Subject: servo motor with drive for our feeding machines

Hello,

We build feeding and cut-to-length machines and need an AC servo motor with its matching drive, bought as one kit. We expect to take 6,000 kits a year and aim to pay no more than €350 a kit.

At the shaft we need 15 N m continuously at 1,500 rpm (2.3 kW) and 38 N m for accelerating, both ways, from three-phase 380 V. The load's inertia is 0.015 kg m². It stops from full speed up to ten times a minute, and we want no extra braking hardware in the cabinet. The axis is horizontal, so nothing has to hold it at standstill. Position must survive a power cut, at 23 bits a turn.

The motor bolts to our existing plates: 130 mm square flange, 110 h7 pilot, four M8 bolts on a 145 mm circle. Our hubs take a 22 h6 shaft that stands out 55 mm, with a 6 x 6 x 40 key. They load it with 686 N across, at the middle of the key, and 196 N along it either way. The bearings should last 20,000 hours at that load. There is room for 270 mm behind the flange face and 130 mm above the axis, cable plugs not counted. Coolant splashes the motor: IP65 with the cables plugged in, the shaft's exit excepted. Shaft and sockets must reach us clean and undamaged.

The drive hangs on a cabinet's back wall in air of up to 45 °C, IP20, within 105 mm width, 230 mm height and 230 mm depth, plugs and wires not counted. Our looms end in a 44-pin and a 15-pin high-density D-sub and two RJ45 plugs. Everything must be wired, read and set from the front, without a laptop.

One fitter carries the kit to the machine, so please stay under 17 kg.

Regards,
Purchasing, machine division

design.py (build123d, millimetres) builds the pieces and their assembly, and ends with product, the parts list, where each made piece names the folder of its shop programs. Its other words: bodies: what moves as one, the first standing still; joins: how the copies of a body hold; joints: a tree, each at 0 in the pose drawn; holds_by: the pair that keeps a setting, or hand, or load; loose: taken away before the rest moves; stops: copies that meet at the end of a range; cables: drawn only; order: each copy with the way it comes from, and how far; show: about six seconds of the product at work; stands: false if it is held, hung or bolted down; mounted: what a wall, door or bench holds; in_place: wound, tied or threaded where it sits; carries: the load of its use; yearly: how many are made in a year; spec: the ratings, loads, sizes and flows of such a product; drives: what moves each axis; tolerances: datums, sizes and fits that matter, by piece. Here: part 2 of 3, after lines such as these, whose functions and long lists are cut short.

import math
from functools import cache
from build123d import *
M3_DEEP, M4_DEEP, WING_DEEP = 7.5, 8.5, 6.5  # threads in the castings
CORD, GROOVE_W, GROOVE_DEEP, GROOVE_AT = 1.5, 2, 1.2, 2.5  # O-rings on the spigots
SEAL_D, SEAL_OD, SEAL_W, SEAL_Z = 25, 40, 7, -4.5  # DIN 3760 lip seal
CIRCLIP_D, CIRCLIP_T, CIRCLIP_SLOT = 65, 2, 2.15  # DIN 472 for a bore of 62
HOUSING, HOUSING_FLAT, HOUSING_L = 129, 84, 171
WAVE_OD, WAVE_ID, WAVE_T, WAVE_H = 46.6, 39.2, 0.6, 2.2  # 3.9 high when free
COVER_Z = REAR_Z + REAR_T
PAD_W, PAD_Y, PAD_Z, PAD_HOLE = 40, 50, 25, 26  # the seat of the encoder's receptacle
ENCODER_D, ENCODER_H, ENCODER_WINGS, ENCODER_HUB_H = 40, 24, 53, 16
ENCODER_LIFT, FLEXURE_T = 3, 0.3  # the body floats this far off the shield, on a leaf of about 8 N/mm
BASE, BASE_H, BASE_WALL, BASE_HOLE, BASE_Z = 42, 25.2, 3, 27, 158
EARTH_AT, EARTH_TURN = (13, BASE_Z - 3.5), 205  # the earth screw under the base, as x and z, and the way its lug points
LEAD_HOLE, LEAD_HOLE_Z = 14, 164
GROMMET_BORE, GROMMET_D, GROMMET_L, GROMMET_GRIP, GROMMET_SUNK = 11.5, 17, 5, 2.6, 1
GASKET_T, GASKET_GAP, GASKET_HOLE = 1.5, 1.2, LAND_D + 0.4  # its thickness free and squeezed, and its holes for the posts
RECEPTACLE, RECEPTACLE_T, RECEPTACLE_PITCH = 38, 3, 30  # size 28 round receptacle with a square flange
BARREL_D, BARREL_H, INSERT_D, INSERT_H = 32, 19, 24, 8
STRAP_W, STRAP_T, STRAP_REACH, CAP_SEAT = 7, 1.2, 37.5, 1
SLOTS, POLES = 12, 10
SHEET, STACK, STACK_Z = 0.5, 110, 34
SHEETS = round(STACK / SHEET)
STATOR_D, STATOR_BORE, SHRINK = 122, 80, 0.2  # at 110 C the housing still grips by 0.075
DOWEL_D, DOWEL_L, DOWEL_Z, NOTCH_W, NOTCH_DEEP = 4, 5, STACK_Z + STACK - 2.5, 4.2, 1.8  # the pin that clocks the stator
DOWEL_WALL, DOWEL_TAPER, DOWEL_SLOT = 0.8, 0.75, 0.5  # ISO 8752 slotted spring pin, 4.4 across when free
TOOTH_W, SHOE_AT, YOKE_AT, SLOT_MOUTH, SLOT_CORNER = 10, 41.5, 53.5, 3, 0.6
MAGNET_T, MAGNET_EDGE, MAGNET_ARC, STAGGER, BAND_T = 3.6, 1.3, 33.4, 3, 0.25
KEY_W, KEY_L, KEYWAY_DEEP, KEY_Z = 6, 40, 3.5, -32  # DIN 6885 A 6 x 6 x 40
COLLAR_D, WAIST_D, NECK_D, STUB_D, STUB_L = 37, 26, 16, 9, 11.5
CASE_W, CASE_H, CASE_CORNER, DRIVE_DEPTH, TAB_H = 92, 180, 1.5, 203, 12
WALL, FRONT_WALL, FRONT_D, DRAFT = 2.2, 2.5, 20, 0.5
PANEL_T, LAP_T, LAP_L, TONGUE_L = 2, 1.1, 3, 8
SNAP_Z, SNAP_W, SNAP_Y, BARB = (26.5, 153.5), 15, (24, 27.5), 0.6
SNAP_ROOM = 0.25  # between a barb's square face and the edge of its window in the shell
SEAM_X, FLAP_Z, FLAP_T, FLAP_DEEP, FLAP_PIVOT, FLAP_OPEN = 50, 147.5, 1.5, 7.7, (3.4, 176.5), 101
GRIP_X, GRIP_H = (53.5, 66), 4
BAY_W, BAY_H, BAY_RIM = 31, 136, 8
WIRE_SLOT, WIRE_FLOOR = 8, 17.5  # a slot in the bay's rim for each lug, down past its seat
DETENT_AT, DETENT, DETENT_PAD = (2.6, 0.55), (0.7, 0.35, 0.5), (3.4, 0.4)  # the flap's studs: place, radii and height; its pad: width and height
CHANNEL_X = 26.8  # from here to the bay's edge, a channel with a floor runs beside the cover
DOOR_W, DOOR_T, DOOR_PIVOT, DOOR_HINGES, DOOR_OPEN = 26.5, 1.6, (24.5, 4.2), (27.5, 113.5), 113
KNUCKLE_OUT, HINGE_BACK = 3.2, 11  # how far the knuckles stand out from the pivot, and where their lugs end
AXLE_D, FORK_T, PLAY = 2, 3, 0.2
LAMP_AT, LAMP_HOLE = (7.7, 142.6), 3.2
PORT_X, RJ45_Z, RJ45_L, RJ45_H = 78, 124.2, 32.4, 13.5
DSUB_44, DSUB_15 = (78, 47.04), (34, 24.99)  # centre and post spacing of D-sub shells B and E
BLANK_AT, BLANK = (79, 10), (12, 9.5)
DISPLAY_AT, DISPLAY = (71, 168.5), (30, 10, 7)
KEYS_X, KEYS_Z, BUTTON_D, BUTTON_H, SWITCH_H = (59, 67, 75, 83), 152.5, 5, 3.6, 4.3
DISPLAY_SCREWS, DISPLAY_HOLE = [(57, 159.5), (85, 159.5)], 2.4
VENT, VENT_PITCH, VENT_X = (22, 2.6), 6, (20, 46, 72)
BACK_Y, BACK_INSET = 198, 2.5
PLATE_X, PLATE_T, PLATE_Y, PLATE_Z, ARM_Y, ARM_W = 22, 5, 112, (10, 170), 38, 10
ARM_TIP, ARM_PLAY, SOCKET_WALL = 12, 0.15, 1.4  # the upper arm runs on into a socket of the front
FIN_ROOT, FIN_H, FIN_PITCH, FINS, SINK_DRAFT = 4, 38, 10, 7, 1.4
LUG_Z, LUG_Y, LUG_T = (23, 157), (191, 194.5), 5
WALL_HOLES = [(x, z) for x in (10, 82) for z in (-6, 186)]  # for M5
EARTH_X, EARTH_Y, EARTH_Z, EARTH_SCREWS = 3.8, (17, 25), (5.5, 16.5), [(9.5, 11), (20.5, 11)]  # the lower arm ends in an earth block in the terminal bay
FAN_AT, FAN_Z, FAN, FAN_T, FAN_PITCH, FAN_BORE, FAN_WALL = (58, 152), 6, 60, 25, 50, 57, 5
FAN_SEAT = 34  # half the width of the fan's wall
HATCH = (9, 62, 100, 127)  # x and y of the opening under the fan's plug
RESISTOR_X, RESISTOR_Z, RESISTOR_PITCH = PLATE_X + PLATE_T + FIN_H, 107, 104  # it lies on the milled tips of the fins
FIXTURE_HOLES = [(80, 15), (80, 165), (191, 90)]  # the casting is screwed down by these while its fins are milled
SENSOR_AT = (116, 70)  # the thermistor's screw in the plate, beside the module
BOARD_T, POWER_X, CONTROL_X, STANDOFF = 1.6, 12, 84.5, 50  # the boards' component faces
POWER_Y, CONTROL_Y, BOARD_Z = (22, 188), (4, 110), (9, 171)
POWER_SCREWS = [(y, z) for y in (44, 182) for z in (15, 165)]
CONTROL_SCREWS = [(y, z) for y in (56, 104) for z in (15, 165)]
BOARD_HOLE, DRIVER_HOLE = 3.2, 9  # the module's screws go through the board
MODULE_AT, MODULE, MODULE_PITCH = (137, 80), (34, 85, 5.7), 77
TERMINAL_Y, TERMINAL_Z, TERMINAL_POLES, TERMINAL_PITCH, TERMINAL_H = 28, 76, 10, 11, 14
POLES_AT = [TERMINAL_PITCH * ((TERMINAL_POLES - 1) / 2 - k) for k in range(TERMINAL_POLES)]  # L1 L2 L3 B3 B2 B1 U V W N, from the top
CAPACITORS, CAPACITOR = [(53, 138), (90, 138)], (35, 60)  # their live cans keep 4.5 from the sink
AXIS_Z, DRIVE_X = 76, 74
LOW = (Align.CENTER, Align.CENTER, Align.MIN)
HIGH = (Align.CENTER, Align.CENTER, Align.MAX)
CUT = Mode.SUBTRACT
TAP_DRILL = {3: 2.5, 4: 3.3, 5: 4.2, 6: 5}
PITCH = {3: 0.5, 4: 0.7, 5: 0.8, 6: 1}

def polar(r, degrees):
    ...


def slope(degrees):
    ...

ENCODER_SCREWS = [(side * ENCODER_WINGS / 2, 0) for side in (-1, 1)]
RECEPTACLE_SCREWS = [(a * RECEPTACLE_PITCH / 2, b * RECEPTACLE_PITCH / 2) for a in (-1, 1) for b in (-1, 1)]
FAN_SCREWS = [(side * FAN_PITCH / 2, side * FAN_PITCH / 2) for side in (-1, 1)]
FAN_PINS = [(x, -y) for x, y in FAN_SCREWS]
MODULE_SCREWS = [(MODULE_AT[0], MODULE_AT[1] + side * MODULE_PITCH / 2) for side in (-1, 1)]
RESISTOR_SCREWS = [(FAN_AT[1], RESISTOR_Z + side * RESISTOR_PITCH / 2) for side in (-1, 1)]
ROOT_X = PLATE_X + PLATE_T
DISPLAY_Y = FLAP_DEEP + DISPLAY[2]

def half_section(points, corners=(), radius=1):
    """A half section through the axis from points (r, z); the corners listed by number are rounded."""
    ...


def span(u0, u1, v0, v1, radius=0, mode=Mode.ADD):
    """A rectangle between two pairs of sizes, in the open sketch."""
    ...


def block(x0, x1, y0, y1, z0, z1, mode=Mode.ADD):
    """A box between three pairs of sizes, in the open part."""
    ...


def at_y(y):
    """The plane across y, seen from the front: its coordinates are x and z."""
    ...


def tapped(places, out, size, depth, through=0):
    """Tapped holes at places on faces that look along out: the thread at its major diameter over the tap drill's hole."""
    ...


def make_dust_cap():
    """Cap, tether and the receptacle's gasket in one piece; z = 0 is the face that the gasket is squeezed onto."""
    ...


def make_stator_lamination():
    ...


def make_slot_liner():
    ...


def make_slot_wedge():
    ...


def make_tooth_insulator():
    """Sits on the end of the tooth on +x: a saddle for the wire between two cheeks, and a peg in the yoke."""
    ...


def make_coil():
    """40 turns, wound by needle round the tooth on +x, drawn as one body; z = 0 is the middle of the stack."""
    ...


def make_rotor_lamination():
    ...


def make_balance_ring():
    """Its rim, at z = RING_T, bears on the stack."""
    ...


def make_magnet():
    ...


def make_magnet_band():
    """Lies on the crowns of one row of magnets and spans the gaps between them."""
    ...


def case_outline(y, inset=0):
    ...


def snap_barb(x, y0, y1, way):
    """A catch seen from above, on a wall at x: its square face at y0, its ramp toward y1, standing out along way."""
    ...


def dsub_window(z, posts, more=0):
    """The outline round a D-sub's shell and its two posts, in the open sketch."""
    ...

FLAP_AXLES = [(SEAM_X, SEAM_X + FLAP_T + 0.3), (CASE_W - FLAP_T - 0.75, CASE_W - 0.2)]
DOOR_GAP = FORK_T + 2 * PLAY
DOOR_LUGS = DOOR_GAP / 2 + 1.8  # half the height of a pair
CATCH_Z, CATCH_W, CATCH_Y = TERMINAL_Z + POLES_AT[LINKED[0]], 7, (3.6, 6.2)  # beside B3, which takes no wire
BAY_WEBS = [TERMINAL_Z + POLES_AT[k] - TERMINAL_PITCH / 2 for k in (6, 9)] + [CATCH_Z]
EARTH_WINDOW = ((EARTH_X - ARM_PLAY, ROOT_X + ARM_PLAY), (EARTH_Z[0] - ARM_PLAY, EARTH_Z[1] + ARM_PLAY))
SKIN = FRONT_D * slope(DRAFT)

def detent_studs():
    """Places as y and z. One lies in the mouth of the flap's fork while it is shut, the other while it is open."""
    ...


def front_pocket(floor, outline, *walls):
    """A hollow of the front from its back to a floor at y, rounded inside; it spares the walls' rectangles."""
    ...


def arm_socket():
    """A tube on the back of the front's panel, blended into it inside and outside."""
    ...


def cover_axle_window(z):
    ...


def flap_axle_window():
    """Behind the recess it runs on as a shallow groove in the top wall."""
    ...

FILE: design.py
def make_front():
    floor, tongue_end, r = FRONT_D - PANEL_T, FRONT_D + TONGUE_L, AXLE_D / 2
    with BuildPart() as front:
        extrude(case_outline(FRONT_D), amount=FRONT_D, taper=DRAFT)
        chamfer(front.faces().sort_by(Axis.Y)[0].edges(), 0.5)
        extrude(case_outline(FRONT_D, LAP_T + 0.1), amount=-LAP_L)  # the lip that enters the shell
        for z in SNAP_Z:
            block(LAP_T + 0.1, CASE_W - LAP_T - 0.1, FRONT_D, tongue_end, z - SNAP_W / 2 + 0.5, z + SNAP_W / 2 - 0.5)
        # hollow from behind, round the walls of the terminal bay and of the display's recess
        with BuildSketch(at_y(tongue_end)):
            span(FRONT_WALL, CASE_W - FRONT_WALL, FRONT_WALL, CASE_H - FRONT_WALL, 1)
        extrude(amount=tongue_end - FRONT_D, taper=DRAFT, mode=CUT)
        low, right, top, wall = FRONT_WALL + 0.1, CASE_W - FRONT_WALL - 0.1, CASE_H - FRONT_WALL - 0.1, PANEL_T - 0.2
        add(front_pocket(PANEL_T, (low, right, low, top), (0, BAY_W + wall, 0, BAY_H + wall), (SEAM_X - wall, CASE_W, FLAP_Z - wall, CASE_H)), mode=CUT)
        add(front_pocket(BAY_RIM + PANEL_T, (CHANNEL_X + wall, BAY_W + 3 * PANEL_T, low, BAY_H + 3 * PANEL_T)), mode=CUT)
        add(front_pocket(FLAP_DEEP + PANEL_T, (SEAM_X - 3 * PANEL_T, right, FLAP_Z - 3 * PANEL_T, top)), mode=CUT)
        with BuildSketch(at_y(0)):
            span(SEAM_X - 0.1, CASE_W + 2, FLAP_Z - 0.1, CASE_H + 2)
        extrude(amount=-FLAP_DEEP, taper=DRAFT, mode=CUT)
        with BuildSketch(at_y(0)):
            span(WALL, CHANNEL_X, WALL, BAY_H)
        extrude(amount=-floor, taper=DRAFT, mode=CUT)
        with BuildSketch(at_y(0)):  # the wires leave over the bay's low rims
            span(-2, BAY_W, -2, BAY_H)
        extrude(amount=-BAY_RIM, taper=DRAFT, mode=CUT)
        with BuildSketch(at_y(BAY_RIM)):  # each lug lies flat in a slot; the teeth between them keep fingers out
            with Locations(*[(0, TERMINAL_Z + at) for at in POLES_AT if TERMINAL_Z + at != CATCH_Z]):
                Rectangle(2 * WALL + 1, WIRE_SLOT)
            with Locations(*[(x, 0) for x, _ in EARTH_SCREWS]):
                Rectangle(WIRE_SLOT, 2 * WALL + 1)
        extrude(amount=BAY_RIM - WIRE_FLOOR, taper=DRAFT, mode=CUT)
        with BuildSketch(at_y(BAY_RIM)):  # webs on the left rim carry the cover; the upper one has its catch
            for z in BAY_WEBS:
                half = CATCH_W / 2 + 2.5 if z == CATCH_Z else 1.2
                span(SKIN, WALL, z - half, z + half)
        extrude(amount=BAY_RIM - DOOR_T, taper=DRAFT)
        block(-1, WALL, *CATCH_Y, CATCH_Z - CATCH_W / 2 - PLAY, CATCH_Z + CATCH_W / 2 + PLAY, CUT)
        with BuildSketch(at_y(FRONT_D)):
            span(POWER_X - 0.3, POWER_X + TERMINAL_H + 0.3, TERMINAL_Z - TERMINAL_POLES * TERMINAL_PITCH / 2 - 1, TERMINAL_Z + TERMINAL_POLES * TERMINAL_PITCH / 2 + 1)
        extrude(amount=PANEL_T + 1, mode=CUT)
        # the heat sink's arms carry the front: the lower by its earth block in a window, the upper in a socket
        with BuildSketch(at_y(FRONT_D)):
            span(*EARTH_WINDOW[0], *EARTH_WINDOW[1])
        extrude(amount=FRONT_D - EARTH_Y[0] + 0.5, taper=DRAFT, mode=CUT)
        add(arm_socket())
        # the cover's axles, each between two lugs on the channel's wall, over a window that frees it from the mould
        x, y = DOOR_PIVOT
        for z in DOOR_HINGES:
            for reach, top in ((x + r + 0.4, y - 1.5), (CHANNEL_X + 0.5, BAY_RIM)):
                with BuildSketch(at_y(HINGE_BACK)):
                    for side in (-1, 1):
                        span(x - r - 0.3, reach, z + side * (DOOR_GAP / 2 - 0.1), z + side * DOOR_LUGS)
                extrude(amount=HINGE_BACK - top, taper=DRAFT)
            add(cover_axle_window(z), mode=CUT)
            with Locations((x, y, z)):
                Cylinder(r, DOOR_GAP + 1)
        # the flap's axles likewise
        y, z = FLAP_PIVOT
        with BuildSketch(at_y(FLAP_DEEP)):
            for lug in (FLAP_AXLES[0][1], FLAP_AXLES[1][0] - 2):
                span(lug, lug + 2, z - 2.6, z + r + 0.2)
        extrude(amount=FLAP_DEEP - y + 1.3, taper=DRAFT)
        add(flap_axle_window(), mode=CUT)
        for x0, x1 in FLAP_AXLES:
            with Locations(((x0 + x1) / 2 - 0.25 * (x0 > SEAM_X), y, z)):
                Cylinder(r, x1 - x0 + (0.5 if x0 > SEAM_X else 1), rotation=(0, 90, 0))
        with BuildSketch(at_y(FLAP_DEEP)):  # the outer lug carries the two studs of the flap's detent
            span(FLAP_AXLES[1][0] - 2, FLAP_AXLES[1][0], z - 3.4, z - 1.5)
        extrude(amount=FLAP_DEEP - FLAP_T - PLAY, taper=DRAFT)
        with Locations(*[Plane((FLAP_AXLES[1][0] - 0.1, *at), z_dir=(1, 0, 0)) for at in detent_studs()]):
            Cone(*DETENT[:2], DETENT[2] + 0.1, align=LOW)
        with BuildSketch(at_y(FLAP_DEEP)):  # the open flap lands on this ledge
            span(FLAP_AXLES[0][1] + 1, FLAP_AXLES[1][0] - 1, z - 0.4, z + r + 0.2)
        extrude(amount=FLAP_DEEP - y, taper=DRAFT)
        with BuildSketch(at_y(0)):  # ports and charge lamp
            span(CONTROL_X - RJ45_H - 0.2, CONTROL_X + 0.2, RJ45_Z - RJ45_L / 2 - 0.2, RJ45_Z + RJ45_L / 2 + 0.2)
            dsub_window(*DSUB_44)
            dsub_window(*DSUB_15)
            with Locations(LAMP_AT):
                Circle(LAMP_HOLE / 2)
        extrude(amount=-PANEL_T, mode=CUT)
        with Locations(Plane((LAMP_AT[0], 0, LAMP_AT[1]), z_dir=(0, 1, 0))):
            Cone(LAMP_HOLE / 2 + 0.4, LAMP_HOLE / 2, 0.4, align=LOW, mode=CUT)
        with BuildSketch(at_y(0)):  # the style line, and the blank for an optional port
            span(SEAM_X - 0.6, SEAM_X + 0.6, -1, FLAP_Z + 1)
            with Locations(BLANK_AT):
                RectangleRounded(*BLANK, 0.6)
        extrude(amount=-0.6, mode=CUT)
        with BuildSketch(at_y(FLAP_DEEP)):  # display and keys
            with Locations(DISPLAY_AT):
                Rectangle(DISPLAY[0] + 0.4, DISPLAY[1] + 0.4)
            with Locations(*[(x, KEYS_Z) for x in KEYS_X]):
                Circle(BUTTON_D / 2 + PLAY)
        extrude(amount=-PANEL_T, mode=CUT)
        with Locations(*[Plane((x, DISPLAY_Y, z), z_dir=(0, 1, 0)) for x, z in DISPLAY_SCREWS]):
            Cone(2.45, 2.35, DISPLAY[2] - 1, align=HIGH)
            Cone(0.82, 0.88, DISPLAY[2] - 1.3, align=HIGH, mode=CUT)
        for z in SNAP_Z:
            for x, way in ((LAP_T + 0.1, -1), (CASE_W - LAP_T - 0.1, 1)):
                extrude(Pos(0, 0, z) * snap_barb(x, SNAP_Y[0], SNAP_Y[1] - 0.3, way), amount=SNAP_W / 2 - 1.5, both=True)
    return front.part


WAIST_Y = 113  # where the shell's two cores meet


def shell_block():
    with BuildPart() as outside:
        extrude(case_outline(FRONT_D), amount=FRONT_D - BACK_Y)
    return outside.part


def shell_room():
    rebate = FRONT_D + TONGUE_L + 0.3
    waist = WALL + (WAIST_Y - rebate) * slope(DRAFT + 0.05)
    with BuildPart() as inside:
        loft([case_outline(FRONT_D, LAP_T - 0.1), case_outline(rebate, LAP_T)])
        loft([case_outline(rebate, WALL), case_outline(WAIST_Y, waist), case_outline(BACK_Y, WALL - 0.1)], ruled=True)
    return inside.part


def shell_openings():
    """What is cut through each wall, by the way that the wall looks."""
    openings, deep = {}, 2 * WALL
    for way, x0, x1 in (("-X", 0, deep), ("+X", CASE_W - deep, CASE_W)):
        with BuildPart() as windows:
            for z in SNAP_Z:
                block(x0, x1, SNAP_Y[0] - SNAP_ROOM, SNAP_Y[1], z - SNAP_W / 2 + 1, z + SNAP_W / 2 - 1)
            for z in LUG_Z:
                block(x0, x1, LUG_Y[0] - 0.3, LUG_Y[1] + SNAP_ROOM, z - LUG_T / 2 - 0.3, z + LUG_T / 2 + 0.3)
        openings[way] = windows.part.solids()
    for way, z, last in (("-Z", 0, HATCH[2] - 1), ("+Z", CASE_H - deep, LUG_Y[0])):  # air comes in below and leaves at the top
        with BuildPart() as vents:
            with BuildSketch(Plane.XY.offset(z)):
                with Locations(*[(x, y) for x in VENT_X for y in range(FRONT_D + 18, last - 3, VENT_PITCH)]):
                    SlotOverall(*VENT)
                if way == "-Z":  # the fan goes in from below, and is plugged in there
                    span(*HATCH, 3)
                    with Locations(FAN_AT):
                        RectangleRounded(FAN + 1.4, FAN + 1.4, 4.5)
            extrude(amount=deep)
        openings[way] = vents.part.solids()
    return openings


def make_shell():
    with BuildPart() as shell:
        add(shell_block())
        add(shell_room(), mode=CUT)
        for cutters in shell_openings().values():
            add(cutters, mode=CUT)
    return shell.part


def fork(centre, way, mode=CUT):
    """The bearing that snaps over an axle, open along way, in the open sketch."""
    with Locations(Location(centre, way)):
        Circle(AXLE_D / 2 + 0.1, mode=mode)
        Polygon((0, -0.9), (1.2, -0.9), (6, -1.6), (6, 1.6), (1.2, 0.9), (0, 0.9), align=None, mode=mode)


def make_display_flap():
    left, right, low = SEAM_X + PLAY, CASE_W - SKIN, FLAP_Z + PLAY
    y, z = FLAP_PIVOT
    with BuildPart() as flap:
        block(left, right, 0, FLAP_T, low, CASE_H)
        with BuildSketch(at_y(FLAP_T)):
            for x in (left, right - FLAP_T):
                span(x, x + FLAP_T, low, CASE_H)
        extrude(amount=FLAP_T - FLAP_DEEP, taper=0.6)
        with BuildSketch(at_y(FLAP_T)):  # this pad makes the outer fork spring 0.25 over each stud of the front
            span(right - FLAP_T - DETENT_PAD[1], right - 0.5, z - DETENT_PAD[0] / 2, z + DETENT_PAD[0] / 2)
        extrude(amount=FLAP_T - FLAP_DEEP, taper=0.6)
        with BuildSketch(Plane.YZ.offset(left)):  # the cheeks are cut back to swing, and snap over the axles
            Polygon((0, low), (FLAP_DEEP, low), (FLAP_DEEP, z - 5), (y + 3.2, z - 2), (y + 3.2, z + 1.8), (y + 1.5, CASE_H), (0, CASE_H), align=None)
            fork((y, z), 0)
        extrude(amount=right - left, mode=Mode.INTERSECT)
        chamfer(flap.faces().sort_by(Axis.Y)[0].edges().filter_by(Axis.Z), 0.5)
        with BuildSketch(at_y(0)):  # the finger's grip
            span(*GRIP_X, low + 0.4, low + 0.4 + GRIP_H, 1.8)
        extrude(amount=1.3, taper=30)
    return flap.part


KEYPAD_WEB = DISPLAY[2] - PANEL_T - SWITCH_H


def make_keypad():
    """Four soft buttons on one web, which lies between the recess's floor and the switches."""
    with BuildPart() as keypad:
        with BuildSketch():
            span(KEYS_X[0] - 3.8, KEYS_X[-1] + 3.8, -3.8, 3.8, 2)
        extrude(amount=KEYPAD_WEB)
        with Locations(*[(x, 0, KEYPAD_WEB) for x in KEYS_X]):
            Cone(BUTTON_D / 2, BUTTON_D / 2 - 0.1, BUTTON_H, align=LOW)
        fillet(keypad.edges().group_by(Axis.Z)[-1], 0.8)
    return keypad.part


def make_terminal_cover():
    x, y = DOOR_PIVOT
    with BuildPart() as cover:
        block(SKIN, DOOR_W, 0, DOOR_T, SKIN, BAY_H - 0.4)
        chamfer(cover.faces().sort_by(Axis.Y)[0].edges(), 0.4)
        for z in DOOR_HINGES:  # the knuckles stand out into the channel
            for at, back, lean in ((DOOR_T, 3.4, 0), (y + 2.2, 2.6, 0.08)):
                with BuildSketch(at_y(at)):
                    span(x - back, x + KNUCKLE_OUT - lean, z - FORK_T / 2 + lean, z + FORK_T / 2 - lean)
            loft()
            with BuildSketch(Plane.XY.offset(z)):
                fork((x, y), 90, Mode.ADD)
            extrude(amount=FORK_T / 2, both=True, mode=CUT)
        inside = WALL + 0.1  # the catch, whose ramp draws the cover shut
        with BuildSketch(at_y(DOOR_T)):
            span(inside, inside + 1.2, CATCH_Z - CATCH_W / 2, CATCH_Z + CATCH_W / 2)
        extrude(amount=DOOR_T - CATCH_Y[1] + 0.2, taper=0.7)
        with BuildSketch(Plane.XY.offset(CATCH_Z)):
            Polygon((inside + 0.1, CATCH_Y[0] - 0.5), (inside - BARB, CATCH_Y[0] + 0.2), (inside - BARB, CATCH_Y[0] + 0.9), (inside + 0.1, CATCH_Y[1] - 0.2), align=None)
        extrude(amount=CATCH_W / 2 - 0.2, both=True)
    return cover.part


# ---- Drive: heat sink and fan ----
FAN_TOP = FAN_Z + FAN_T
CONTROL_SEAT = CONTROL_X - STANDOFF
FIN_Y = [FAN_AT[1] + FIN_PITCH * (k - (FINS - 1) / 2) for k in range(FINS)]


def back_face(x):
    """Where the drafted front face of the sink's back plate lies."""
    return BACK_Y + abs(x - ROOT_X) * slope(1)


@cache
def heat_sink_casting():
    left, right, rear = BACK_INSET, CASE_W - BACK_INSET, DRIVE_DEPTH + 0.3 + (CASE_W - ROOT_X) * slope(0.8)
    with BuildPart() as sink:
        for x in (left, right):  # the back plate with its tabs, drafted both ways from the fins' root
            lean = abs(x - ROOT_X) * slope(0.8)
            with BuildSketch(Plane.YZ.offset(ROOT_X)):
                span(BACK_Y, rear, -TAB_H, CASE_H + TAB_H)
            with BuildSketch(Plane.YZ.offset(x)):
                span(back_face(x), rear - lean, lean - TAB_H, CASE_H + TAB_H - lean)
            loft()
        with BuildSketch(Plane.YZ.offset(ROOT_X)):  # the module's plate, and two arms for the boards
            span(ARM_Y, BACK_Y + 2, *PLATE_Z)
            span(ARM_Y - 10, PLATE_Y, PLATE_Z[0] + ARM_W, PLATE_Z[1] - ARM_W, 3, CUT)
            span(ARM_TIP, ARM_Y + 4, PLATE_Z[1] - ARM_W, PLATE_Z[1], 2.5)
            span(EARTH_Y[0] + 2, ARM_Y + 8, *EARTH_Z, 2.5)
        extrude(amount=-PLATE_T - 0.4, taper=2.5)
        with BuildSketch(Plane.YZ.offset(ROOT_X)):  # the earth block
            span(EARTH_Y[0] - 0.8, EARTH_Y[1], *EARTH_Z, 1.2)
        extrude(amount=EARTH_X - ROOT_X, taper=1.1)
        with BuildSketch(Plane.YZ.offset(ROOT_X)):
            for y in FIN_Y:
                span(y - FIN_ROOT / 2, y + FIN_ROOT / 2, FAN_TOP + 2, PLATE_Z[1] - 0.5)
        extrude(amount=FIN_H + 0.4, taper=SINK_DRAFT)
        for x, lean in ((ROOT_X, 0), (right - 0.7, 1.2)):  # the fan's wall: flat below, drafted above and at its edges
            with BuildSketch(Plane.YZ.offset(x)):
                span(FAN_AT[1] - FAN_SEAT + lean, FAN_AT[1] + FAN_SEAT - lean, FAN_TOP, FAN_TOP + FAN_WALL + 0.8 - lean)
        loft()
        with BuildSketch(at_y(FAN_AT[1] - FAN_SEAT)):  # draft for the slide that forms the fan's seat
            Polygon((ROOT_X - 0.1, PLATE_Z[0] + 0.1), (ROOT_X, PLATE_Z[0]), (ROOT_X + 0.4, FAN_TOP), (ROOT_X - 0.1, FAN_TOP), align=None)
        extrude(amount=-2 * FAN_SEAT)
        with Locations((*FAN_AT, FAN_TOP)):
            Cone(FAN_BORE / 2, FAN_BORE / 2 - 0.5, FAN_WALL + 2, align=LOW, mode=CUT)
            with Locations(*FAN_PINS):
                Cone(1.7, 2, 3.5, align=HIGH)
        for z in LUG_Z:  # ribs whose ends guide the shell and catch in its windows
            for x, way in ((WALL, -1), (CASE_W - WALL, 1)):
                with BuildSketch(Plane.YZ.offset(ROOT_X)):
                    span(LUG_Y[0] - 2, BACK_Y + 3.5, z - LUG_T / 2 - 0.8, z + LUG_T / 2 + 0.8)
                with BuildSketch(Plane.YZ.offset(x)):
                    span(LUG_Y[0] - 0.6, BACK_Y + 2.5, z - LUG_T / 2 + 0.4, z + LUG_T / 2 - 0.4)
                loft()
                extrude(Pos(0, 0, z) * snap_barb(x, LUG_Y[1], LUG_Y[0], way), amount=LUG_T / 2 - 0.6, both=True)
        bosses = ((POWER_SCREWS, PLATE_X, POWER_X - 0.4, 3.5), (CONTROL_SCREWS, ROOT_X, CONTROL_SEAT + 0.4, 3.8),
                  (RESISTOR_SCREWS, ROOT_X, RESISTOR_X + 0.4, 3.8), (MODULE_SCREWS, ROOT_X, ROOT_X + 3, 4.2))
        for places, root, tip, r in bosses:
            with Locations(*[Plane((root, y, z), z_dir=(tip - root, 0, 0)) for y, z in places]):
                Cone(r + abs(tip - root) * slope(SINK_DRAFT) + 0.2, r, abs(tip - root), align=LOW)
    return sink.part


SEAT_Y, SEAT_Z = (PLATE_Y - 2, 172), (24, 156)  # the milled seat of module and insulating sheet
BED_Y, BED_Z = (FAN_AT[1] - 25, FAN_AT[1] + 25), (41, 180)  # where the fins are milled for the braking resistor


def make_heat_sink():
    with BuildPart() as sink:
        add(heat_sink_casting())
        block(-1, CASE_W, DRIVE_DEPTH, DRIVE_DEPTH + 5, -TAB_H - 1, CASE_H + TAB_H + 1, CUT)
        with BuildSketch(Plane.YZ.offset(PLATE_X)):
            span(SEAT_Y[0] - 8, SEAT_Y[1], *SEAT_Z, 8)
        extrude(amount=-1, mode=CUT)
        with BuildSketch(Plane.YZ.offset(RESISTOR_X)):
            span(*BED_Y, *BED_Z, 8)
        extrude(amount=1, mode=CUT)
        block(0, ROOT_X + 1, 0, EARTH_Y[0], EARTH_Z[0] - 1, EARTH_Z[1] + 1, CUT)
        faces = ((POWER_SCREWS, POWER_X, -1, 3, M3_DEEP), (CONTROL_SCREWS, CONTROL_SEAT, 1, 3, M3_DEEP), (RESISTOR_SCREWS, RESISTOR_X, 1, 4, M4_DEEP))
        for places, x, way, size, depth in faces:
            with Locations(*[Plane((x, y, z), z_dir=(way, 0, 0)) for y, z in places]):
                Cylinder(5, 1, align=LOW, mode=CUT)
            tapped([(x, y, z) for y, z in places], (way, 0, 0), size, depth)
        tapped([(PLATE_X, y, z) for y, z in MODULE_SCREWS], (-1, 0, 0), 4, PLATE_T + 3, through=PLATE_T + 3)
        tapped([(FAN_AT[0] + x, FAN_AT[1] + y, FAN_TOP) for x, y in FAN_SCREWS], (0, 0, -1), 3, FAN_WALL + 1, through=FAN_WALL + 1)
        with Locations(*[Plane((ROOT_X, y, z), z_dir=(1, 0, 0)) for y, z in FIXTURE_HOLES]):
            Cylinder(TAP_DRILL[4] / 2, PLATE_T + 1, align=HIGH, mode=CUT)
        tapped([(PLATE_X, *SENSOR_AT)], (-1, 0, 0), 3, PLATE_T, through=PLATE_T)
        tapped([(x, EARTH_Y[0], z) for x, z in EARTH_SCREWS], (0, -1, 0), 4, EARTH_Y[1] - EARTH_Y[0], through=EARTH_Y[1] - EARTH_Y[0])
        with Locations(*[Plane((x, DRIVE_DEPTH, z), z_dir=(0, 1, 0)) for x, z in WALL_HOLES]):
            Cylinder(5.5 / 2, 5, align=HIGH, mode=CUT)
    return sink.part


HOLDER_T, WELL_DEEP = 1.8, 4.4


def make_fan_holder():
    """A grille that closes the shell's window under the fan and keeps the fan on its pins; its wing covers the fan's plug."""
    x0, x1, y0, y1 = HATCH
    with BuildPart() as holder:
        with BuildSketch(Plane.XY.shift_origin((-FAN_AT[0], -FAN_AT[1], 0))):
            span(x0 + PLAY, x1 - PLAY, y0 + PLAY, y1 - PLAY, 3)
        extrude(amount=HOLDER_T, taper=1)
        with BuildSketch():
            RectangleRounded(FAN + 1, FAN + 1, 4.4)
        extrude(amount=FAN_Z, taper=1)
        with BuildSketch(Plane.XY.offset(FAN_Z)):
            RectangleRounded(FAN - 2.6, FAN - 2.6, 2.6)
        extrude(amount=HOLDER_T - FAN_Z, taper=1, mode=CUT)
        with BuildSketch():
            for r in range(26, 7, -6):
                Circle(r + 2)
                Circle(r - 2, mode=CUT)
            Rectangle(FAN, 2.4, mode=CUT)
            Rectangle(2.4, FAN, mode=CUT)
        extrude(amount=HOLDER_T, mode=CUT)
        with Locations(*[(x, y, 0.5) for x, y in FAN_SCREWS + FAN_PINS]):
            Cone(4.7, 4.5, FAN_Z - 0.5, align=LOW)
        with Locations(*FAN_SCREWS, *FAN_PINS):
            Cone(3.15, 3.05, WELL_DEEP, align=LOW, mode=CUT)
        with Locations(*FAN_SCREWS):
            Cylinder(3.4 / 2, FAN_Z, align=LOW, mode=CUT)
        with Locations(*[(x, y, FAN_Z) for x, y in FAN_PINS]):
            Cone(2, 1.7, 2.5, align=LOW)
    return holder.part


@cache
def insulating_sheet_outline():
    with BuildSketch() as outline:
        span(SEAT_Y[0] + 1, SEAT_Y[1] - 1, SEAT_Z[0] + 1, SEAT_Z[1] - 1, 8)
        with Locations(MODULE_AT):
            RectangleRounded(MODULE[0] + 1, MODULE[1] + 1, 1, mode=CUT)
    return outline.sketch


def make_insulating_sheet():
    with BuildPart() as sheet:
        extrude(insulating_sheet_outline(), amount=0.5)
    return sheet.part


# ---- Drive: boards, bare ----
LAMP_EAR = (9, 139)  # how far forward the power board's ear reaches, and where it begins
TERMINAL_HOLE, MODULE_HOLE = 2.4, 2.3
LOCK_Y, SHIELD_LEGS, SHIELD_HOLE = 9.5, (15.8, 7.5), 1.6  # where the ports are pegged to the control board
DISPLAY_BOARD = (38, 88.5, 146.5, 176.5)


def power_board_outline():
    """Corners as the drive's y and z."""
    (y0, y1), (z0, z1) = POWER_Y, BOARD_Z
    notch = (EARTH_Y[1] + 2, EARTH_Z[1] + 2)
    return [(y0, notch[1]), notch, (notch[0], z0), (y1, z0), (y1, z1), (LAMP_EAR[0], z1), LAMP_EAR, (y0, LAMP_EAR[1])]


def control_board_outline():
    """Corners as the drive's z and y; the upper front corner is cut away for the display."""
    (y0, y1), (z0, z1) = CONTROL_Y, BOARD_Z
    return [(z0, y0), (FLAP_Z - 4, y0), (FLAP_Z - 4, FRONT_D + 4), (z1, FRONT_D + 4), (z1, y1), (z0, y1)]


def display_board_outline():
    x0, x1, z0, z1 = DISPLAY_BOARD
    return [(x0, z0), (x1, z0), (x1, z1), (x0, z1)]


def bare_board(corners, holes):
    with BuildSketch() as board:
        Polygon(*corners, align=None)
        fillet(board.vertices(), 1)
        for d, places in holes:
            with Locations(*places):
                Circle(d / 2, mode=CUT)
    return board.sketch


def make_power_board():
    holes = [(BOARD_HOLE, POWER_SCREWS), (DRIVER_HOLE, MODULE_SCREWS), (TERMINAL_HOLE, [(TERMINAL_Y, TERMINAL_Z + at) for at in POLES_AT]),
             (MODULE_HOLE, [(MODULE_AT[0] - MODULE_ROWS, MODULE_AT[1] + at) for at in MODULE_POWER_PINS]), (2, [(y + side, z) for y, z in CAPACITORS for side in (-5, 5)])]
    with BuildPart() as board:
        extrude(bare_board(power_board_outline(), holes), amount=BOARD_T)
    return board.part


def make_control_board():
    locks = [(at + side * posts / 2, LOCK_Y) for at, posts in (DSUB_44, DSUB_15) for side in (-1, 1)]
    legs = [(RJ45_Z + side * SHIELD_LEGS[0], SHIELD_LEGS[1]) for side in (-1, 1)]
    with BuildPart() as board:
        extrude(bare_board(control_board_outline(), [(BOARD_HOLE, [(z, y) for y, z in CONTROL_SCREWS] + locks), (SHIELD_HOLE, legs)]), amount=BOARD_T)
    return board.part


def make_display_board():
    with BuildPart() as board:
        extrude(bare_board(display_board_outline(), [(DISPLAY_HOLE, DISPLAY_SCREWS)]), amount=BOARD_T)
    return board.part


# ---- Bought parts ----
SOCKET_HEADS = {4: (7, 4, 3), 5: (8.5, 5, 4)}  # ISO 4762: head, height, key
PAN_HEADS = {2.2: (4.2, 1.8), 3: (5.6, 2.4), 4: (8, 3.1)}  # ISO 7045 and ISO 7049: head, height


def make_socket_screw(size, length):
    head, high, key = SOCKET_HEADS[size]
    with BuildPart() as screw:
        Cylinder(head / 2, high, align=LOW)
        Cylinder(size / 2, length, align=HIGH)
        chamfer(screw.edges().group_by(Axis.Z)[0] + screw.edges().group_by(Axis.Z)[-1], size / 10)
        with BuildSketch(Plane.XY.offset(high)):
            RegularPolygon(key / 2, 6, major_radius=False)
        extrude(amount=-0.55 * high, mode=CUT)
    return screw.part


def make_pan_screw(size, length):
    head, high = PAN_HEADS[size]
    with BuildPart() as screw:
        Cylinder(head / 2, high, align=LOW)
        fillet(screw.edges().group_by(Axis.Z)[-1], 0.55 * high)
        Cylinder(size / 2, length, align=HIGH)
        chamfer(screw.edges().group_by(Axis.Z)[0], 0.12 * size)
        with BuildSketch(Plane.XY.offset(high)):
            Rectangle(0.5 * head, 0.13 * head)
            Rectangle(0.13 * head, 0.5 * head)
        extrude(amount=-0.55 * high, mode=CUT)
    return screw.part


FLAT_WASHER, TOOTH_WASHER = (4.3, 9, 0.8), (3.2, 6, 0.5)  # ISO 7089 M4 and DIN 6798 A M3, pressed flat: bore, outside, thickness
LOCK_WASHERS = {4: (4.1, 7.6, 0.9), 5: (5.1, 9.2, 1.2)}  # DIN 127 B, pressed flat


def make_washer(bore, outside, thick):
    with BuildPart() as washer:
        Cylinder(outside / 2, thick, align=LOW)
        Cylinder(bore / 2, thick, align=LOW, mode=CUT)
    return washer.part


def make_lock_washer(size):
    _, outside, thick = LOCK_WASHERS[size]
    with BuildPart() as washer:
        add(make_washer(*LOCK_WASHERS[size]))
        block(0, outside, -0.15, 0.15, 0, thick, CUT)
    return washer.part


def make_tooth_washer():
    _, outside, thick = TOOTH_WASHER
    with BuildPart() as washer:
        add(make_washer(*TOOTH_WASHER))
        with PolarLocations(outside / 2, 9):
            Box(1.4, 0.3, thick, align=LOW, mode=CUT)
    return washer.part


def make_dowel():
    with BuildPart() as dowel:
        Cylinder(DOWEL_D / 2, DOWEL_L, align=LOW)
        chamfer(dowel.edges().filter_by(GeomType.CIRCLE), DOWEL_TAPER, DOWEL_WALL / 2)
        Cylinder(DOWEL_D / 2 - DOWEL_WALL, DOWEL_L, align=LOW, mode=CUT)
        with Locations((0, -DOWEL_D / 2)):
            Box(DOWEL_SLOT, DOWEL_D, DOWEL_L, align=LOW, mode=CUT)
    return dowel.part


def make_grommet():
    """A split snap bushing. Its flange lies on z = 0; its two barbs catch where the housing's wall is thinnest."""
    a, b, c = GROMMET_BORE / 2, LEAD_HOLE / 2 - 0.05, GROMMET_D / 2
    with BuildPart() as grommet:
        revolve(half_section([(a, GROMMET_SUNK), (c, GROMMET_SUNK), (c, 0), (b, 0), (b, -GROMMET_L), (a, -GROMMET_L)], (0, 5), 0.6), Axis.Z)
        with BuildSketch(Plane.YZ):
            for side in (-1, 1):
                Polygon((side * (b - 0.5), -GROMMET_GRIP), (side * (b + 0.5), -GROMMET_GRIP), (side * (b - 0.5), -GROMMET_L), align=None)
        extrude(amount=2, both=True)
        block(0, c + 1, -1.4, 1.4, -GROMMET_L, GROMMET_SUNK, CUT)
    return grommet.part


def make_standoff():
    flats, size, stud = 5.5, 3, 6
    relief = 1.5 * PITCH[size]
    with BuildPart() as standoff:
        Cylinder(0.59 * flats, STANDOFF, align=LOW)
        chamfer(standoff.edges().filter_by(GeomType.CIRCLE), 0.08 * flats)
        with BuildSketch():
            RegularPolygon(flats / 2, 6, major_radius=False, rotation=30)
        extrude(amount=STANDOFF, mode=Mode.INTERSECT)
        with Locations((0, 0, STANDOFF)):
            Cylinder(size / 2, stud, align=HIGH, mode=CUT)
        Cylinder(size / 2 - 0.65 * PITCH[size], relief, align=HIGH)
        with Locations((0, 0, -relief)):
            Cylinder(size / 2, stud - relief, align=HIGH)
        chamfer(standoff.edges().group_by(Axis.Z)[0], 0.6 * PITCH[size])
    return standoff.part


def ball_track(bore, outside):
    """The radius of a bearing's pitch circle, and of its balls."""
    return (outside + bore) / 4, 0.15 * (outside - bore)

def make_inner_ring(bore, outside, wide):
    pitch, ball = ball_track(bore, outside)
    with BuildPart() as ring:
        Cylinder(bore / 2 + 0.16 * (outside - bore), wide, align=LOW)
        Cylinder(bore / 2, wide, align=LOW, mode=CUT)
        chamfer(ring.edges().filter_by(GeomType.CIRCLE).group_by(SortBy.RADIUS)[0], 0.6)
        with Locations((0, 0, wide / 2)):
            Torus(pitch, ball + 0.05, mode=CUT)
    return ring.part


def make_outer_ring(bore, outside, wide):
    """With its balls as one ring, and the two seals, which lie below its faces."""
    a, b, c = bore / 2 + 0.16 * (outside - bore) + 0.3, outside / 2 - 0.145 * (outside - bore), outside / 2
    with BuildPart() as ring:
        revolve(half_section([(a, 0.4), (b, 0.4), (b, 0), (c - 0.6, 0), (c, 0.6), (c, wide - 0.6), (c - 0.6, wide), (b, wide), (b, wide - 0.4), (a, wide - 0.4)]), Axis.Z)
        with Locations((0, 0, wide / 2)):
            Torus(*ball_track(bore, outside))
    return ring.part


def make_circlip():
    outer = CIRCLIP_D / 2
    with BuildPart() as clip:
        with BuildSketch():
            Circle(outer)
            with Locations((0, -1.1)):
                Circle(outer - 4.4, mode=CUT)
            span(-10, 10, -outer, 7.3 - outer)
            Circle(outer, mode=Mode.INTERSECT)
            span(-4, 4, -outer, 0, mode=CUT)
            with Locations((-6.6, 4.8 - outer), (6.6, 4.8 - outer)):
                Circle(2.5 / 2, mode=CUT)
        extrude(amount=CIRCLIP_T)
    return clip.part


def make_wave_washer():
    rise = (WAVE_H - WAVE_T) / 2
    rims = [Edge.make_spline([(*polar(d / 2, a), rise + polar(rise, 3 * a)[0]) for a in range(0, 360, 10)], periodic=True) for d in (WAVE_ID, WAVE_OD)]
    with BuildPart() as washer:
        extrude(Face.make_surface_from_curves(*rims), amount=WAVE_T, dir=(0, 0, 1))
    return washer.part


def make_o_ring(bore):
    with BuildPart() as ring:
        Torus((bore + CORD) / 2, CORD / 2)
    return ring.part


def make_shaft_seal():
    r, h, w = SEAL_D / 2, (SEAL_OD - SEAL_D) / 2, SEAL_W
    case = [(0.93, 0), (1, 0.1), (1, 0.9), (0.93, 1), (0.76, 1), (0.72, 0.95), (0.72, 0.28)]
    lips = [(0.3, 0.28), (0.25, 0.42), (0.36, 0.6), (0.36, 0.88), (0.23, 0.95), (0, 0.72), (0.2, 0.28), (0.2, 0.2), (0, 0.1), (0, 0.04), (0.22, 0)]
    with BuildPart() as seal:
        revolve(half_section([(r + a * h, b * w) for a, b in case] + [(r + a * w, b * w) for a, b in lips]), Axis.Z)
    return seal.part


def make_key():
    with BuildPart() as key:
        with BuildSketch():
            SlotOverall(KEY_L, KEY_W)
        extrude(amount=KEY_W)
        chamfer(key.faces().sort_by(Axis.Z)[0].edges() + key.faces().sort_by(Axis.Z)[-1].edges(), 0.3)
    return key.part


def make_encoder_body():
    """Hangs on a spring ring, which is riveted to it on y and screwed down by two wings on x: stiff in turning, soft along the shaft."""
    r, leaf, foot = ENCODER_D / 2, ENCODER_LIFT / 2, ENCODER_WINGS / 2 - 4
    with BuildPart() as body:
        with BuildSketch(Plane.XZ):
            for side in (-1, 1):
                crank = [(side * (r - 2), leaf), (side * r, leaf), (side * foot, 0), (side * (foot + 8), 0)]
                Polygon(*[*crank, *[(x, z + FLEXURE_T) for x, z in crank[::-1]]][::side], align=None)
        extrude(amount=4, both=True)
        with Locations(*ENCODER_SCREWS):
            Cylinder(3.4 / 2, FLEXURE_T, align=LOW, mode=CUT)
        with Locations((0, 0, leaf)):
            Cylinder(r - 1, FLEXURE_T, align=LOW)
            with GridLocations(0, ENCODER_D - 8, 1, 2):
                Cylinder(2.5, ENCODER_LIFT - leaf, align=LOW)
            Cylinder(r - 7, FLEXURE_T, align=LOW, mode=CUT)
        revolve(half_section([(7.1, ENCODER_LIFT), (r, ENCODER_LIFT), (r, ENCODER_H), (7.1, ENCODER_H)], (2,), 2), Axis.Z)
        block(-6, 6, r - 2, r + 3, 8, 13)  # keyed socket with its plug
    return body.part


def make_encoder_hub():
    with BuildPart() as hub:
        revolve(half_section([(STUB_D / 2, 0), (7, 0), (7, ENCODER_HUB_H - 1), (2.2, ENCODER_HUB_H - 1), (2.2, STUB_L + 0.5), (STUB_D / 2, STUB_L + 0.5)]), Axis.Z)
    return hub.part


POWER_PIN_R, POWER_PIN_ANGLES = 6.5, [45 + 90 * k for k in range(4)]
POWER_PINS = [polar(POWER_PIN_R, a) for a in POWER_PIN_ANGLES]
SIGNAL_PINS = [polar(9, 36 * k) for k in range(10)] + [polar(4.2, 72 * k) for k in range(5)]
CUP_H = 4


def make_receptacle(pins, pin_d):
    """A square-flange receptacle: threaded barrel with a key, pins, and solder cups below."""
    top = RECEPTACLE_T + BARREL_H
    with BuildPart() as receptacle:
        with BuildSketch():
            RectangleRounded(RECEPTACLE, RECEPTACLE, 4)
            with Locations(*RECEPTACLE_SCREWS):
                Circle(3.4 / 2, mode=CUT)
        extrude(amount=RECEPTACLE_T)
        revolve(half_section([(0, -INSERT_H), (INSERT_D / 2, -INSERT_H), (INSERT_D / 2, 1), (BARREL_D / 2, 1), (BARREL_D / 2, top - 1), (BARREL_D / 2 - 1, top),
                              (BARREL_D / 2 - 2.5, top), (BARREL_D / 2 - 2.5, 8), (0, 8)]), Axis.Z)
        block(-1.2, 1.2, BARREL_D / 2 - 3.8, BARREL_D / 2 - 2, 8, top - 1)
        with Locations(*[(x, y, -INSERT_H - CUP_H) for x, y in pins]):
            Cylinder(pin_d / 2, INSERT_H + CUP_H + top - 4, align=LOW)
    return receptacle.part


def make_earth_lug():
    with BuildPart() as lug:
        with BuildSketch():
            Circle(8.5 / 2)
            span(0, 8, -1.7, 1.7)
            Circle(4.3 / 2, mode=CUT)
        extrude(amount=0.8)
        with BuildSketch(Plane.YZ.offset(7)):
            with Locations((0, 2)):
                Circle(2)
                Circle(1.2, mode=CUT)
        extrude(amount=8)
    return lug.part


SENSOR_T, SENSOR_D, SENSOR_L = 0.5, 3.4, 12


def make_sensor():
    """A thermistor potted in the barrel of a ring lug."""
    with BuildPart() as sensor:
        with BuildSketch():
            Circle(3)
            span(0, 6, -1.2, 1.2)
            Circle(3.2 / 2, mode=CUT)
        extrude(amount=SENSOR_T)
        with BuildSketch(Plane.YZ.offset(SENSOR_L)):
            with Locations((0, SENSOR_D / 2)):
                Circle(SENSOR_D / 2)
        extrude(amount=5 - SENSOR_L)
    return sensor.part


FAN_HUB, FAN_STRUT = 31, 3


def make_fan_frame():
    """Its outlet face, with the struts, lies on z = 0."""
    with BuildPart() as frame:
        with BuildSketch(Plane.XY, Plane.XY.offset(FAN_T - 4)):
            RectangleRounded(FAN, FAN, 4.2)
        extrude(amount=4)
        Cylinder(FAN / 2 - 0.2, FAN_T, align=LOW)
        with PolarLocations(FAN_PITCH / math.sqrt(2) - 2, 4, 45):  # closed corners take the screws' pull
            Box(12, 7.5, FAN_T, align=LOW)
        Cylinder(FAN_BORE / 2, FAN_T, align=LOW, mode=CUT)
        Cylinder(FAN_HUB / 2, FAN_STRUT, align=LOW)
        with PolarLocations((FAN_HUB + FAN_BORE) / 4, 3, -90):
            Box((FAN_BORE - FAN_HUB) / 2 + 1.5, 3.8, FAN_STRUT, align=LOW)
        with Locations(*FAN_SCREWS, *FAN_PINS):
            Cylinder(4.3 / 2, FAN_T, align=LOW, mode=CUT)
    return frame.part


def make_fan_rotor():
    low, high, tip = FAN_STRUT + 0.4, FAN_T - 0.5, FAN_BORE / 2 - 0.8
    with BuildPart() as blade:
        for r, lean in ((FAN_HUB / 2 - 3.5, 58), (tip + 2, 42)):
            c, s = polar(1, lean)
            half = 0.45 * (high - low) / s
            with BuildSketch(Plane((r, 0, (low + high) / 2), (0, c, s), (1, 0, 0))):
                with BuildLine():
                    ThreePointArc((-half, 0), (0, 0.14 * half + 0.9), (half, 0))
                    ThreePointArc((half, 0), (0, 0.14 * half), (-half, 0))
                make_face()
        loft()
        Cylinder(tip, 2 * FAN_T, mode=Mode.INTERSECT)
    with BuildPart() as rotor:
        with Locations((0, 0, low)):
            Cylinder(FAN_HUB / 2, high - low, align=LOW)
        with PolarLocations(0, 7):
            add(blade.part)
    return rotor.part


RESISTOR, RESISTOR_TAB = (40, 90, 12), 1.5


def make_braking_resistor():
    wide, long, high = RESISTOR
    with BuildPart() as resistor:
        with BuildSketch():
            RectangleRounded(wide - 6, RESISTOR_PITCH + 11, 3)
            with GridLocations(0, RESISTOR_PITCH, 1, 2):
                Circle(4.5 / 2, mode=CUT)
        extrude(amount=RESISTOR_TAB)
        Box(wide, long, high, align=LOW)
        with Locations((0, 0, high)):
            with GridLocations(4.5, 0, 8, 1):
                Box(2, long, 2, mode=CUT)
    return resistor.part


# The module's pins, as places along it: mains, brake, link plus, phases and emitters in front; the rest behind.
MODULE_ROWS = 19.5
MODULE_POWER_PINS = [33, 26, 19, 12, 5, -2, -9, -16, -23, -28, -33]
MODULE_REAR_PINS = [33, 26, 22, 19.5, 17, 14.5, 9, 6.5, 1, -1.5, -7, -9.5, *[-15 - 2 * k for k in range(13)]]


def make_power_module():
    """Stands on the board by its pins; its back lies on the heat sink."""
    wide, long, thick = MODULE
    high = PLATE_X - POWER_X
    with BuildPart() as module:
        with BuildSketch(Plane.XY.offset(high)):
            RectangleRounded(wide, long, 1.5)
            with GridLocations(0, MODULE_PITCH, 1, 2):
                Circle(4.5 / 2, mode=CUT)
        extrude(amount=-thick)
        for side, pins, pin_w in ((-1, MODULE_POWER_PINS, 2), (1, MODULE_REAR_PINS, 0.6)):
            with BuildSketch(*[at_y(at) for at in pins]):
                span(side * (wide / 2 - 1), side * (MODULE_ROWS + 0.3), high - 4, high - 3.4)
                span(side * (MODULE_ROWS - 0.3), side * (MODULE_ROWS + 0.3), 0, high - 3.4)
            extrude(amount=pin_w / 2, both=True)
    return module.part


def make_capacitor():
    d, high = CAPACITOR
    with BuildPart() as can:
        revolve(half_section([(0, 0), (d / 2, 0), (d / 2, 3), (d / 2 - 0.8, 4), (d / 2, 5), (d / 2, high), (d / 2 - 3, high), (d / 2 - 3, high - 0.4), (0, high - 0.4)], (5,), 1), Axis.Z)
    return can.part


TERMINAL_FACE, BARRIER_TIP = 11, 18.5  # before the row of pins


def make_terminal_block():
    """A right-angle barrier strip; its screws look along -x."""
    long = TERMINAL_POLES * TERMINAL_PITCH
    with BuildPart() as strip:
        block(-TERMINAL_FACE, 4, -long / 2 - 0.7, long / 2 + 0.7, 0, TERMINAL_H)
        with Locations(((-TERMINAL_FACE - BARRIER_TIP) / 2, 0, 0)):
            with GridLocations(0, TERMINAL_PITCH, 1, TERMINAL_POLES + 1):
                Box(BARRIER_TIP - TERMINAL_FACE, 1.4, TERMINAL_H, align=LOW)
        with Locations(*[Plane((-TERMINAL_FACE, at, TERMINAL_H / 2), z_dir=(-1, 0, 0)) for at in POLES_AT]):
            Cylinder(4 / 2, 10, align=HIGH, mode=CUT)
    return strip.part


def make_brake_link():
    """Joins B2 and B3 round their barrier, and so switches the inner resistor in."""
    with BuildPart() as link:
        with BuildSketch():
            span(-TERMINAL_H / 2 - 5, 4, -TERMINAL_PITCH / 2 - 4, TERMINAL_PITCH / 2 + 4, 1)
            span(-TERMINAL_H / 2 - 0.5, 5, -1.5, 1.5, mode=CUT)
            with GridLocations(0, TERMINAL_PITCH, 1, 2):
                Circle(4.3 / 2, mode=CUT)
        extrude(amount=0.8)
    return link.part


def make_charge_lamp():
    """A 3 mm lamp in a right-angle holder; it looks along z, and stays behind the front's panel."""
    with BuildPart() as lamp:
        Box(2 * (POWER_X - BOARD_T - LAMP_AT[0]), 5, 7, align=HIGH)
        Cylinder(1.5, LAMP_EAR[0] - PANEL_T - 0.5, align=LOW)
        fillet(lamp.edges().group_by(Axis.Z)[-1], 1.2)
    return lamp.part


RJ45_DEEP, RJ45_PITCH = 16, 16


def rj45_mouths():
    """IEC 60603-7 openings with their latch steps toward -x, in the open sketch."""
    for side in (-1, 1):
        for x0, x1, wide in ((-8.5, -1.6, 11.9), (-10.3, -8, 6.4), (-12.1, -10, 4.1)):
            span(x0, x1, side * RJ45_PITCH / 2 - wide / 2, side * RJ45_PITCH / 2 + wide / 2, mode=CUT)


def make_rj45_shield():
    """The face lies on z = 0 and the board's face on x = 0."""
    with BuildPart() as shield:
        with BuildSketch():
            span(-RJ45_H, 0, -RJ45_L / 2, RJ45_L / 2)
            rj45_mouths()
        extrude(amount=-RJ45_DEEP)
        block(0.3 - RJ45_H, 0, 0.3 - RJ45_L / 2, RJ45_L / 2 - 0.3, -0.3, -RJ45_DEEP, CUT)
    return shield.part


def make_rj45_body():
    with BuildPart() as body:
        with BuildSketch(Plane.XY.offset(-0.3)):
            span(0.3 - RJ45_H, 0, 0.3 - RJ45_L / 2, RJ45_L / 2 - 0.3)
            rj45_mouths()
        extrude(amount=0.3 - RJ45_DEEP)
        block(0.3 - RJ45_H, 0, 0.3 - RJ45_L / 2, RJ45_L / 2 - 0.3, 2.5 - RJ45_DEEP, -RJ45_DEEP)
        with Locations(*[(-2, side * RJ45_PITCH / 2, -8) for side in (-1, 1)]):  # the contact springs
            with GridLocations(0, 1.02, 1, 8):
                Box(1.2, 0.45, 12)
    return body.part


DSUB_OUT, DSUB_DEEP, DSUB_ROW, DSUB_PITCH = 6.2, 12, 1.98, 2.29
DSUB_FIRST = {15: 4.315, 44: 15.525}  # MIL-DTL-24308, high density: contact 1 of a socket, from the shell's middle


def dsub_outline(posts, inset=0):
    """DIN 41652: the D of a socket's shell, wide side toward -x."""
    long, half = posts - 8.66 - 2 * inset, 3.95 - inset
    with BuildSketch() as outline:
        Polygon((-half, -long / 2 - 0.4), (half, 1 - long / 2), (half, long / 2 - 1), (-half, long / 2 + 0.4), align=None)
        fillet(outline.vertices(), 2.4 - inset)
    return outline.sketch


def dsub_pins(count):
    """The contacts of a high-density socket by their numbers, as places across and along it. The outer rows are in line, the middle one half a pitch out."""
    per = (count + 1) // 3
    return [(DSUB_ROW * (row - 1), DSUB_FIRST[count] + DSUB_PITCH * ((row == 1) / 2 - k)) for row in range(3) for k in range(per)][:count]


def make_dsub_shell(posts):
    with BuildPart() as shell:
        with BuildSketch():
            RectangleRounded(12.5, posts + 6.6, 1)
        extrude(amount=-0.8)
        extrude(dsub_outline(posts), amount=DSUB_OUT)
        fillet(shell.faces().sort_by(Axis.Z)[-1].edges(), 0.4)
        extrude(Pos(0, 0, -0.8) * dsub_outline(posts, 0.8), amount=DSUB_OUT + 0.8, mode=CUT)
        with BuildSketch():  # the two jack posts, 4-40 UNC
            with GridLocations(0, posts, 1, 2):
                RegularPolygon(4.75 / 2, 6, major_radius=False)
                Circle(2.5 / 2, mode=CUT)
        extrude(amount=DSUB_OUT)
    return shell.part


def make_dsub_body(posts, count):
    with BuildPart() as body:
        block(-6.25, CONTROL_X - PORT_X, -posts / 2 - 3.3, posts / 2 + 3.3, -0.8, -DSUB_DEEP)
        extrude(Pos(0, 0, -0.8) * dsub_outline(posts, 0.8), amount=DSUB_OUT + 0.8)
        with Locations(*[(x, y, DSUB_OUT) for x, y in dsub_pins(count)]):
            Cylinder(0.55, 5, align=HIGH, mode=CUT)
    return body.part


def make_digits():
    with BuildPart() as digits:
        Box(*DISPLAY, align=LOW)
        with BuildSketch(Plane.XY.offset(DISPLAY[2])):
            with GridLocations(DISPLAY[0] / 5 - 0.2, 0, 5, 1):
                with GridLocations(0, 3, 1, 3):
                    Rectangle(2.4, 0.6)
                with GridLocations(3.4, 3, 2, 2):
                    Rectangle(0.6, 2.4)
        extrude(amount=-0.2, mode=CUT)
    return digits.part


def make_key_switch():
    with BuildPart() as switch:
        Box(6, 6, 3.6, align=LOW)
        Cone(1.75, 1.65, SWITCH_H, align=LOW)
    return switch.part


RIBBON_SOCKET, SIX_SOCKET, TWO_SOCKET, HEAVY_SOCKET = (33, 9, 9), (14, 4.5, 6), (7.5, 5.8, 7), (16, 8.5, 10)
SIDE_SOCKET = (7.5, 6, 9.2)  # lies on its side, with its pins at the back
PLUG_H = 4


def make_socket(long, wide, high):
    """A shrouded socket with its plug in it; a rib on the plug keys the two."""
    with BuildPart() as socket:
        Box(long, wide, high, align=LOW)
        Box(long - 1.6, wide - 1.6, high + PLUG_H, align=LOW)
        block(-1.5, 1.5, 0, wide / 2, high, high + PLUG_H - 1)
    return socket.part


# ---- Where everything stands ----
MOTOR = Location(Plane((0, 0, AXIS_Z), x_dir=(-1, 0, 0), z_dir=(0, 1, 0)))
DRIVE = Pos(DRIVE_X, 0, TAB_H)
BASE_SEAT = Pos(0, BASE_Z, AXIS_Z + HOUSING / 2)
POWER_SEAT = BASE_SEAT * Pos(0, 0, GASKET_GAP + BASE_H)
SIGNAL_SEAT = Pos(0, COVER_Z + PAD_Z, AXIS_Z + PAD_Y)
BACK = Rot(0, 180, 0)
EARTH_LUG = Pos(-EARTH_AT[0], EARTH_AT[1], AXIS_Z + HOUSING / 2) * Rot(0, 0, 180 - EARTH_TURN)
UP, DOWN, LEFT, RIGHT, FORE, AFT = [0, 0, 1], [0, 0, -1], [-1, 0, 0], [1, 0, 0], [0, -1, 0], [0, 1, 0]


def on_axis(z, turn=0):
    return MOTOR * Pos(0, 0, z) * Rot(0, 0, turn)


def facing(x, y, z, out):
    """A place in the drive whose z looks along out."""
    return DRIVE * Location(Plane((x, y, z), x_dir=RIGHT if out[0] == 0 else [0, out[0], 0], z_dir=out))


def in_motor(x, y, z):
    return [-x, z, AXIS_Z + y]


def in_drive(x, y, z):
    return [DRIVE_X + x, y, TAB_H + z]


def round_stator(r, degrees, z):
    return in_motor(*polar(r, degrees), z)


def lead(d, finish, *points):
    """A cable that runs smoothly through the points."""
    steps = [(Vector(*b) - Vector(*a)).normalized() for a, b in zip(points, points[1:])]
    ways = [(a + b).normalized() for a, b in zip(steps[:1] + steps, steps + steps[-1:])]
    return {"d": d, "finish": finish, "through": [["frame", [round(v, 2) for v in p], [round(v, 3) for v in w]] for p, w in zip(points, ways)]}


def jumper(first, last, r, z):
    """Enamelled wire in a sleeve, from the rear end of one tooth's coil to another's."""
    a, b = first * 360 / SLOTS, last * 360 / SLOTS
    between = [a + (b - a) * k / (2 * abs(last - first)) for k in range(1, 2 * abs(last - first))]
    return lead(1.6, "copper", round_stator(COIL_R, a, COIL_END), *[round_stator(r, at, z) for at in between], round_stator(COIL_R, b, COIL_END))


# The four leads are cut 35 too long, so that the receptacle can be soldered above its base; a turn lays the spare length in.
# Each row: how far the bundle's middle lies toward the grommet, its radius, the angle still to go, and the height over the housing.
LEAD_TURN = [(1, 2.6, 375, -5), (1, 3.2, 360, -1), (0.8, 5.6, 325, 2.6), (0.4, 8.3, 278, 5), (0.1, 10.2, 228, 6.5), (0, 11, 180, 7.8), (0, 11, 135, 9), (0, 10.5, 92, 10.2), (0, 9.2, 52, 11.5),
             (0, 7.4, 20, 13.1), (0, POWER_PIN_R, 0, GASKET_GAP + BASE_H + CAP_SEAT - INSERT_H - CUP_H)]
EARTH_LOOP = 13.2  # the earth lead goes round the other three first, so it is the last to come taut


def to_power_pin(pin, first=0):
    """The last points of a lead, which winds up through the connector base to a solder cup."""
    places = [(polar(r, POWER_PIN_ANGLES[pin] - angle), BASE_Z + share * (LEAD_HOLE_Z - BASE_Z), high) for share, r, angle, high in LEAD_TURN[first:]]
    return [[x, middle + y, AXIS_Z + HOUSING / 2 + high] for (x, y), middle, high in places]


def each(name, first, last=None):
    return [f"{name}-{k}" for k in (range(first, last + 1) if last else range(1, first + 1))]


def put(copies, way, travel):
    return {"put": [copies] if isinstance(copies, str) else copies, "from": way, "travel": travel}


def made(folder, material, finish, **more):
    return {"folder": folder, "material": material, "finish": finish, **more}


def bought(name, material, finish, grams, **more):
    return {"bought": name, "material": material, "finish": finish, "grams": grams, **more}


def female(size, start, end):
    return {"male": False, "d": size, "pitch": PITCH[size], "from": start, "to": end}


COIL_R, COIL_END = (SHOE_AT + YOKE_AT) / 2, STACK_Z + STACK + 9.2
TEETH = [k * 360 / SLOTS for k in range(SLOTS)]
# The rotor's two half stacks lie back to back, with their pegs outward.
ROTOR_PLACES = [on_axis(STACK_Z + (k + 1) * SHEET) * Rot(180, 0, 0) if k < SHEETS // 2 else on_axis(STACK_Z + k * SHEET, STAGGER) for k in range(SHEETS)]
MAGNETS = [(row, row * STAGGER + k * 360 / POLES) for row in (0, 1) for k in range(POLES)]

if __name__ == "__main__":
    stator_sheet, rotor_sheet, liner, insulator, coil = make_stator_lamination(), make_rotor_lamination(), make_slot_liner(), make_tooth_insulator(), make_coil()
    magnet, band, balance_ring, cap, frame_ring = make_magnet(), make_magnet_band(), make_balance_ring(), make_dust_cap(), make_o_ring(STATOR_D - 2.5)
    frame_screw, m4_cap_screw, standoff, wedge = make_socket_screw(5, 20), make_socket_screw(4, 12), make_standoff(), make_slot_wedge()
    washer, tooth_washer, m4_lock, m5_lock = make_washer(*FLAT_WASHER), make_tooth_washer(), make_lock_washer(4), make_lock_washer(5)
    on_m4_lock, on_m5_lock, on_teeth = (Pos(0, 0, sizes[2]) for sizes in (LOCK_WASHERS[4], LOCK_WASHERS[5], TOOTH_WASHER))
    m3x6, m3x8, m3x10, m3x30, m3x35, m4x8, m4x12 = (make_pan_screw(*s) for s in ((3, 6), (3, 8), (3, 10), (3, 30), (3, 35), (4, 8), (4, 12)))
    tapping_screw, capacitor, key_switch = make_pan_screw(2.2, 6.5), make_capacitor(), make_key_switch()
    ribbon_socket, six_socket = make_socket(*RIBBON_SOCKET), make_socket(*SIX_SOCKET)
    groove = GROOVE_AT + GROOVE_W / 2
    pole_x, pole_y = POWER_X + TERMINAL_H / 2, TERMINAL_Y - TERMINAL_FACE
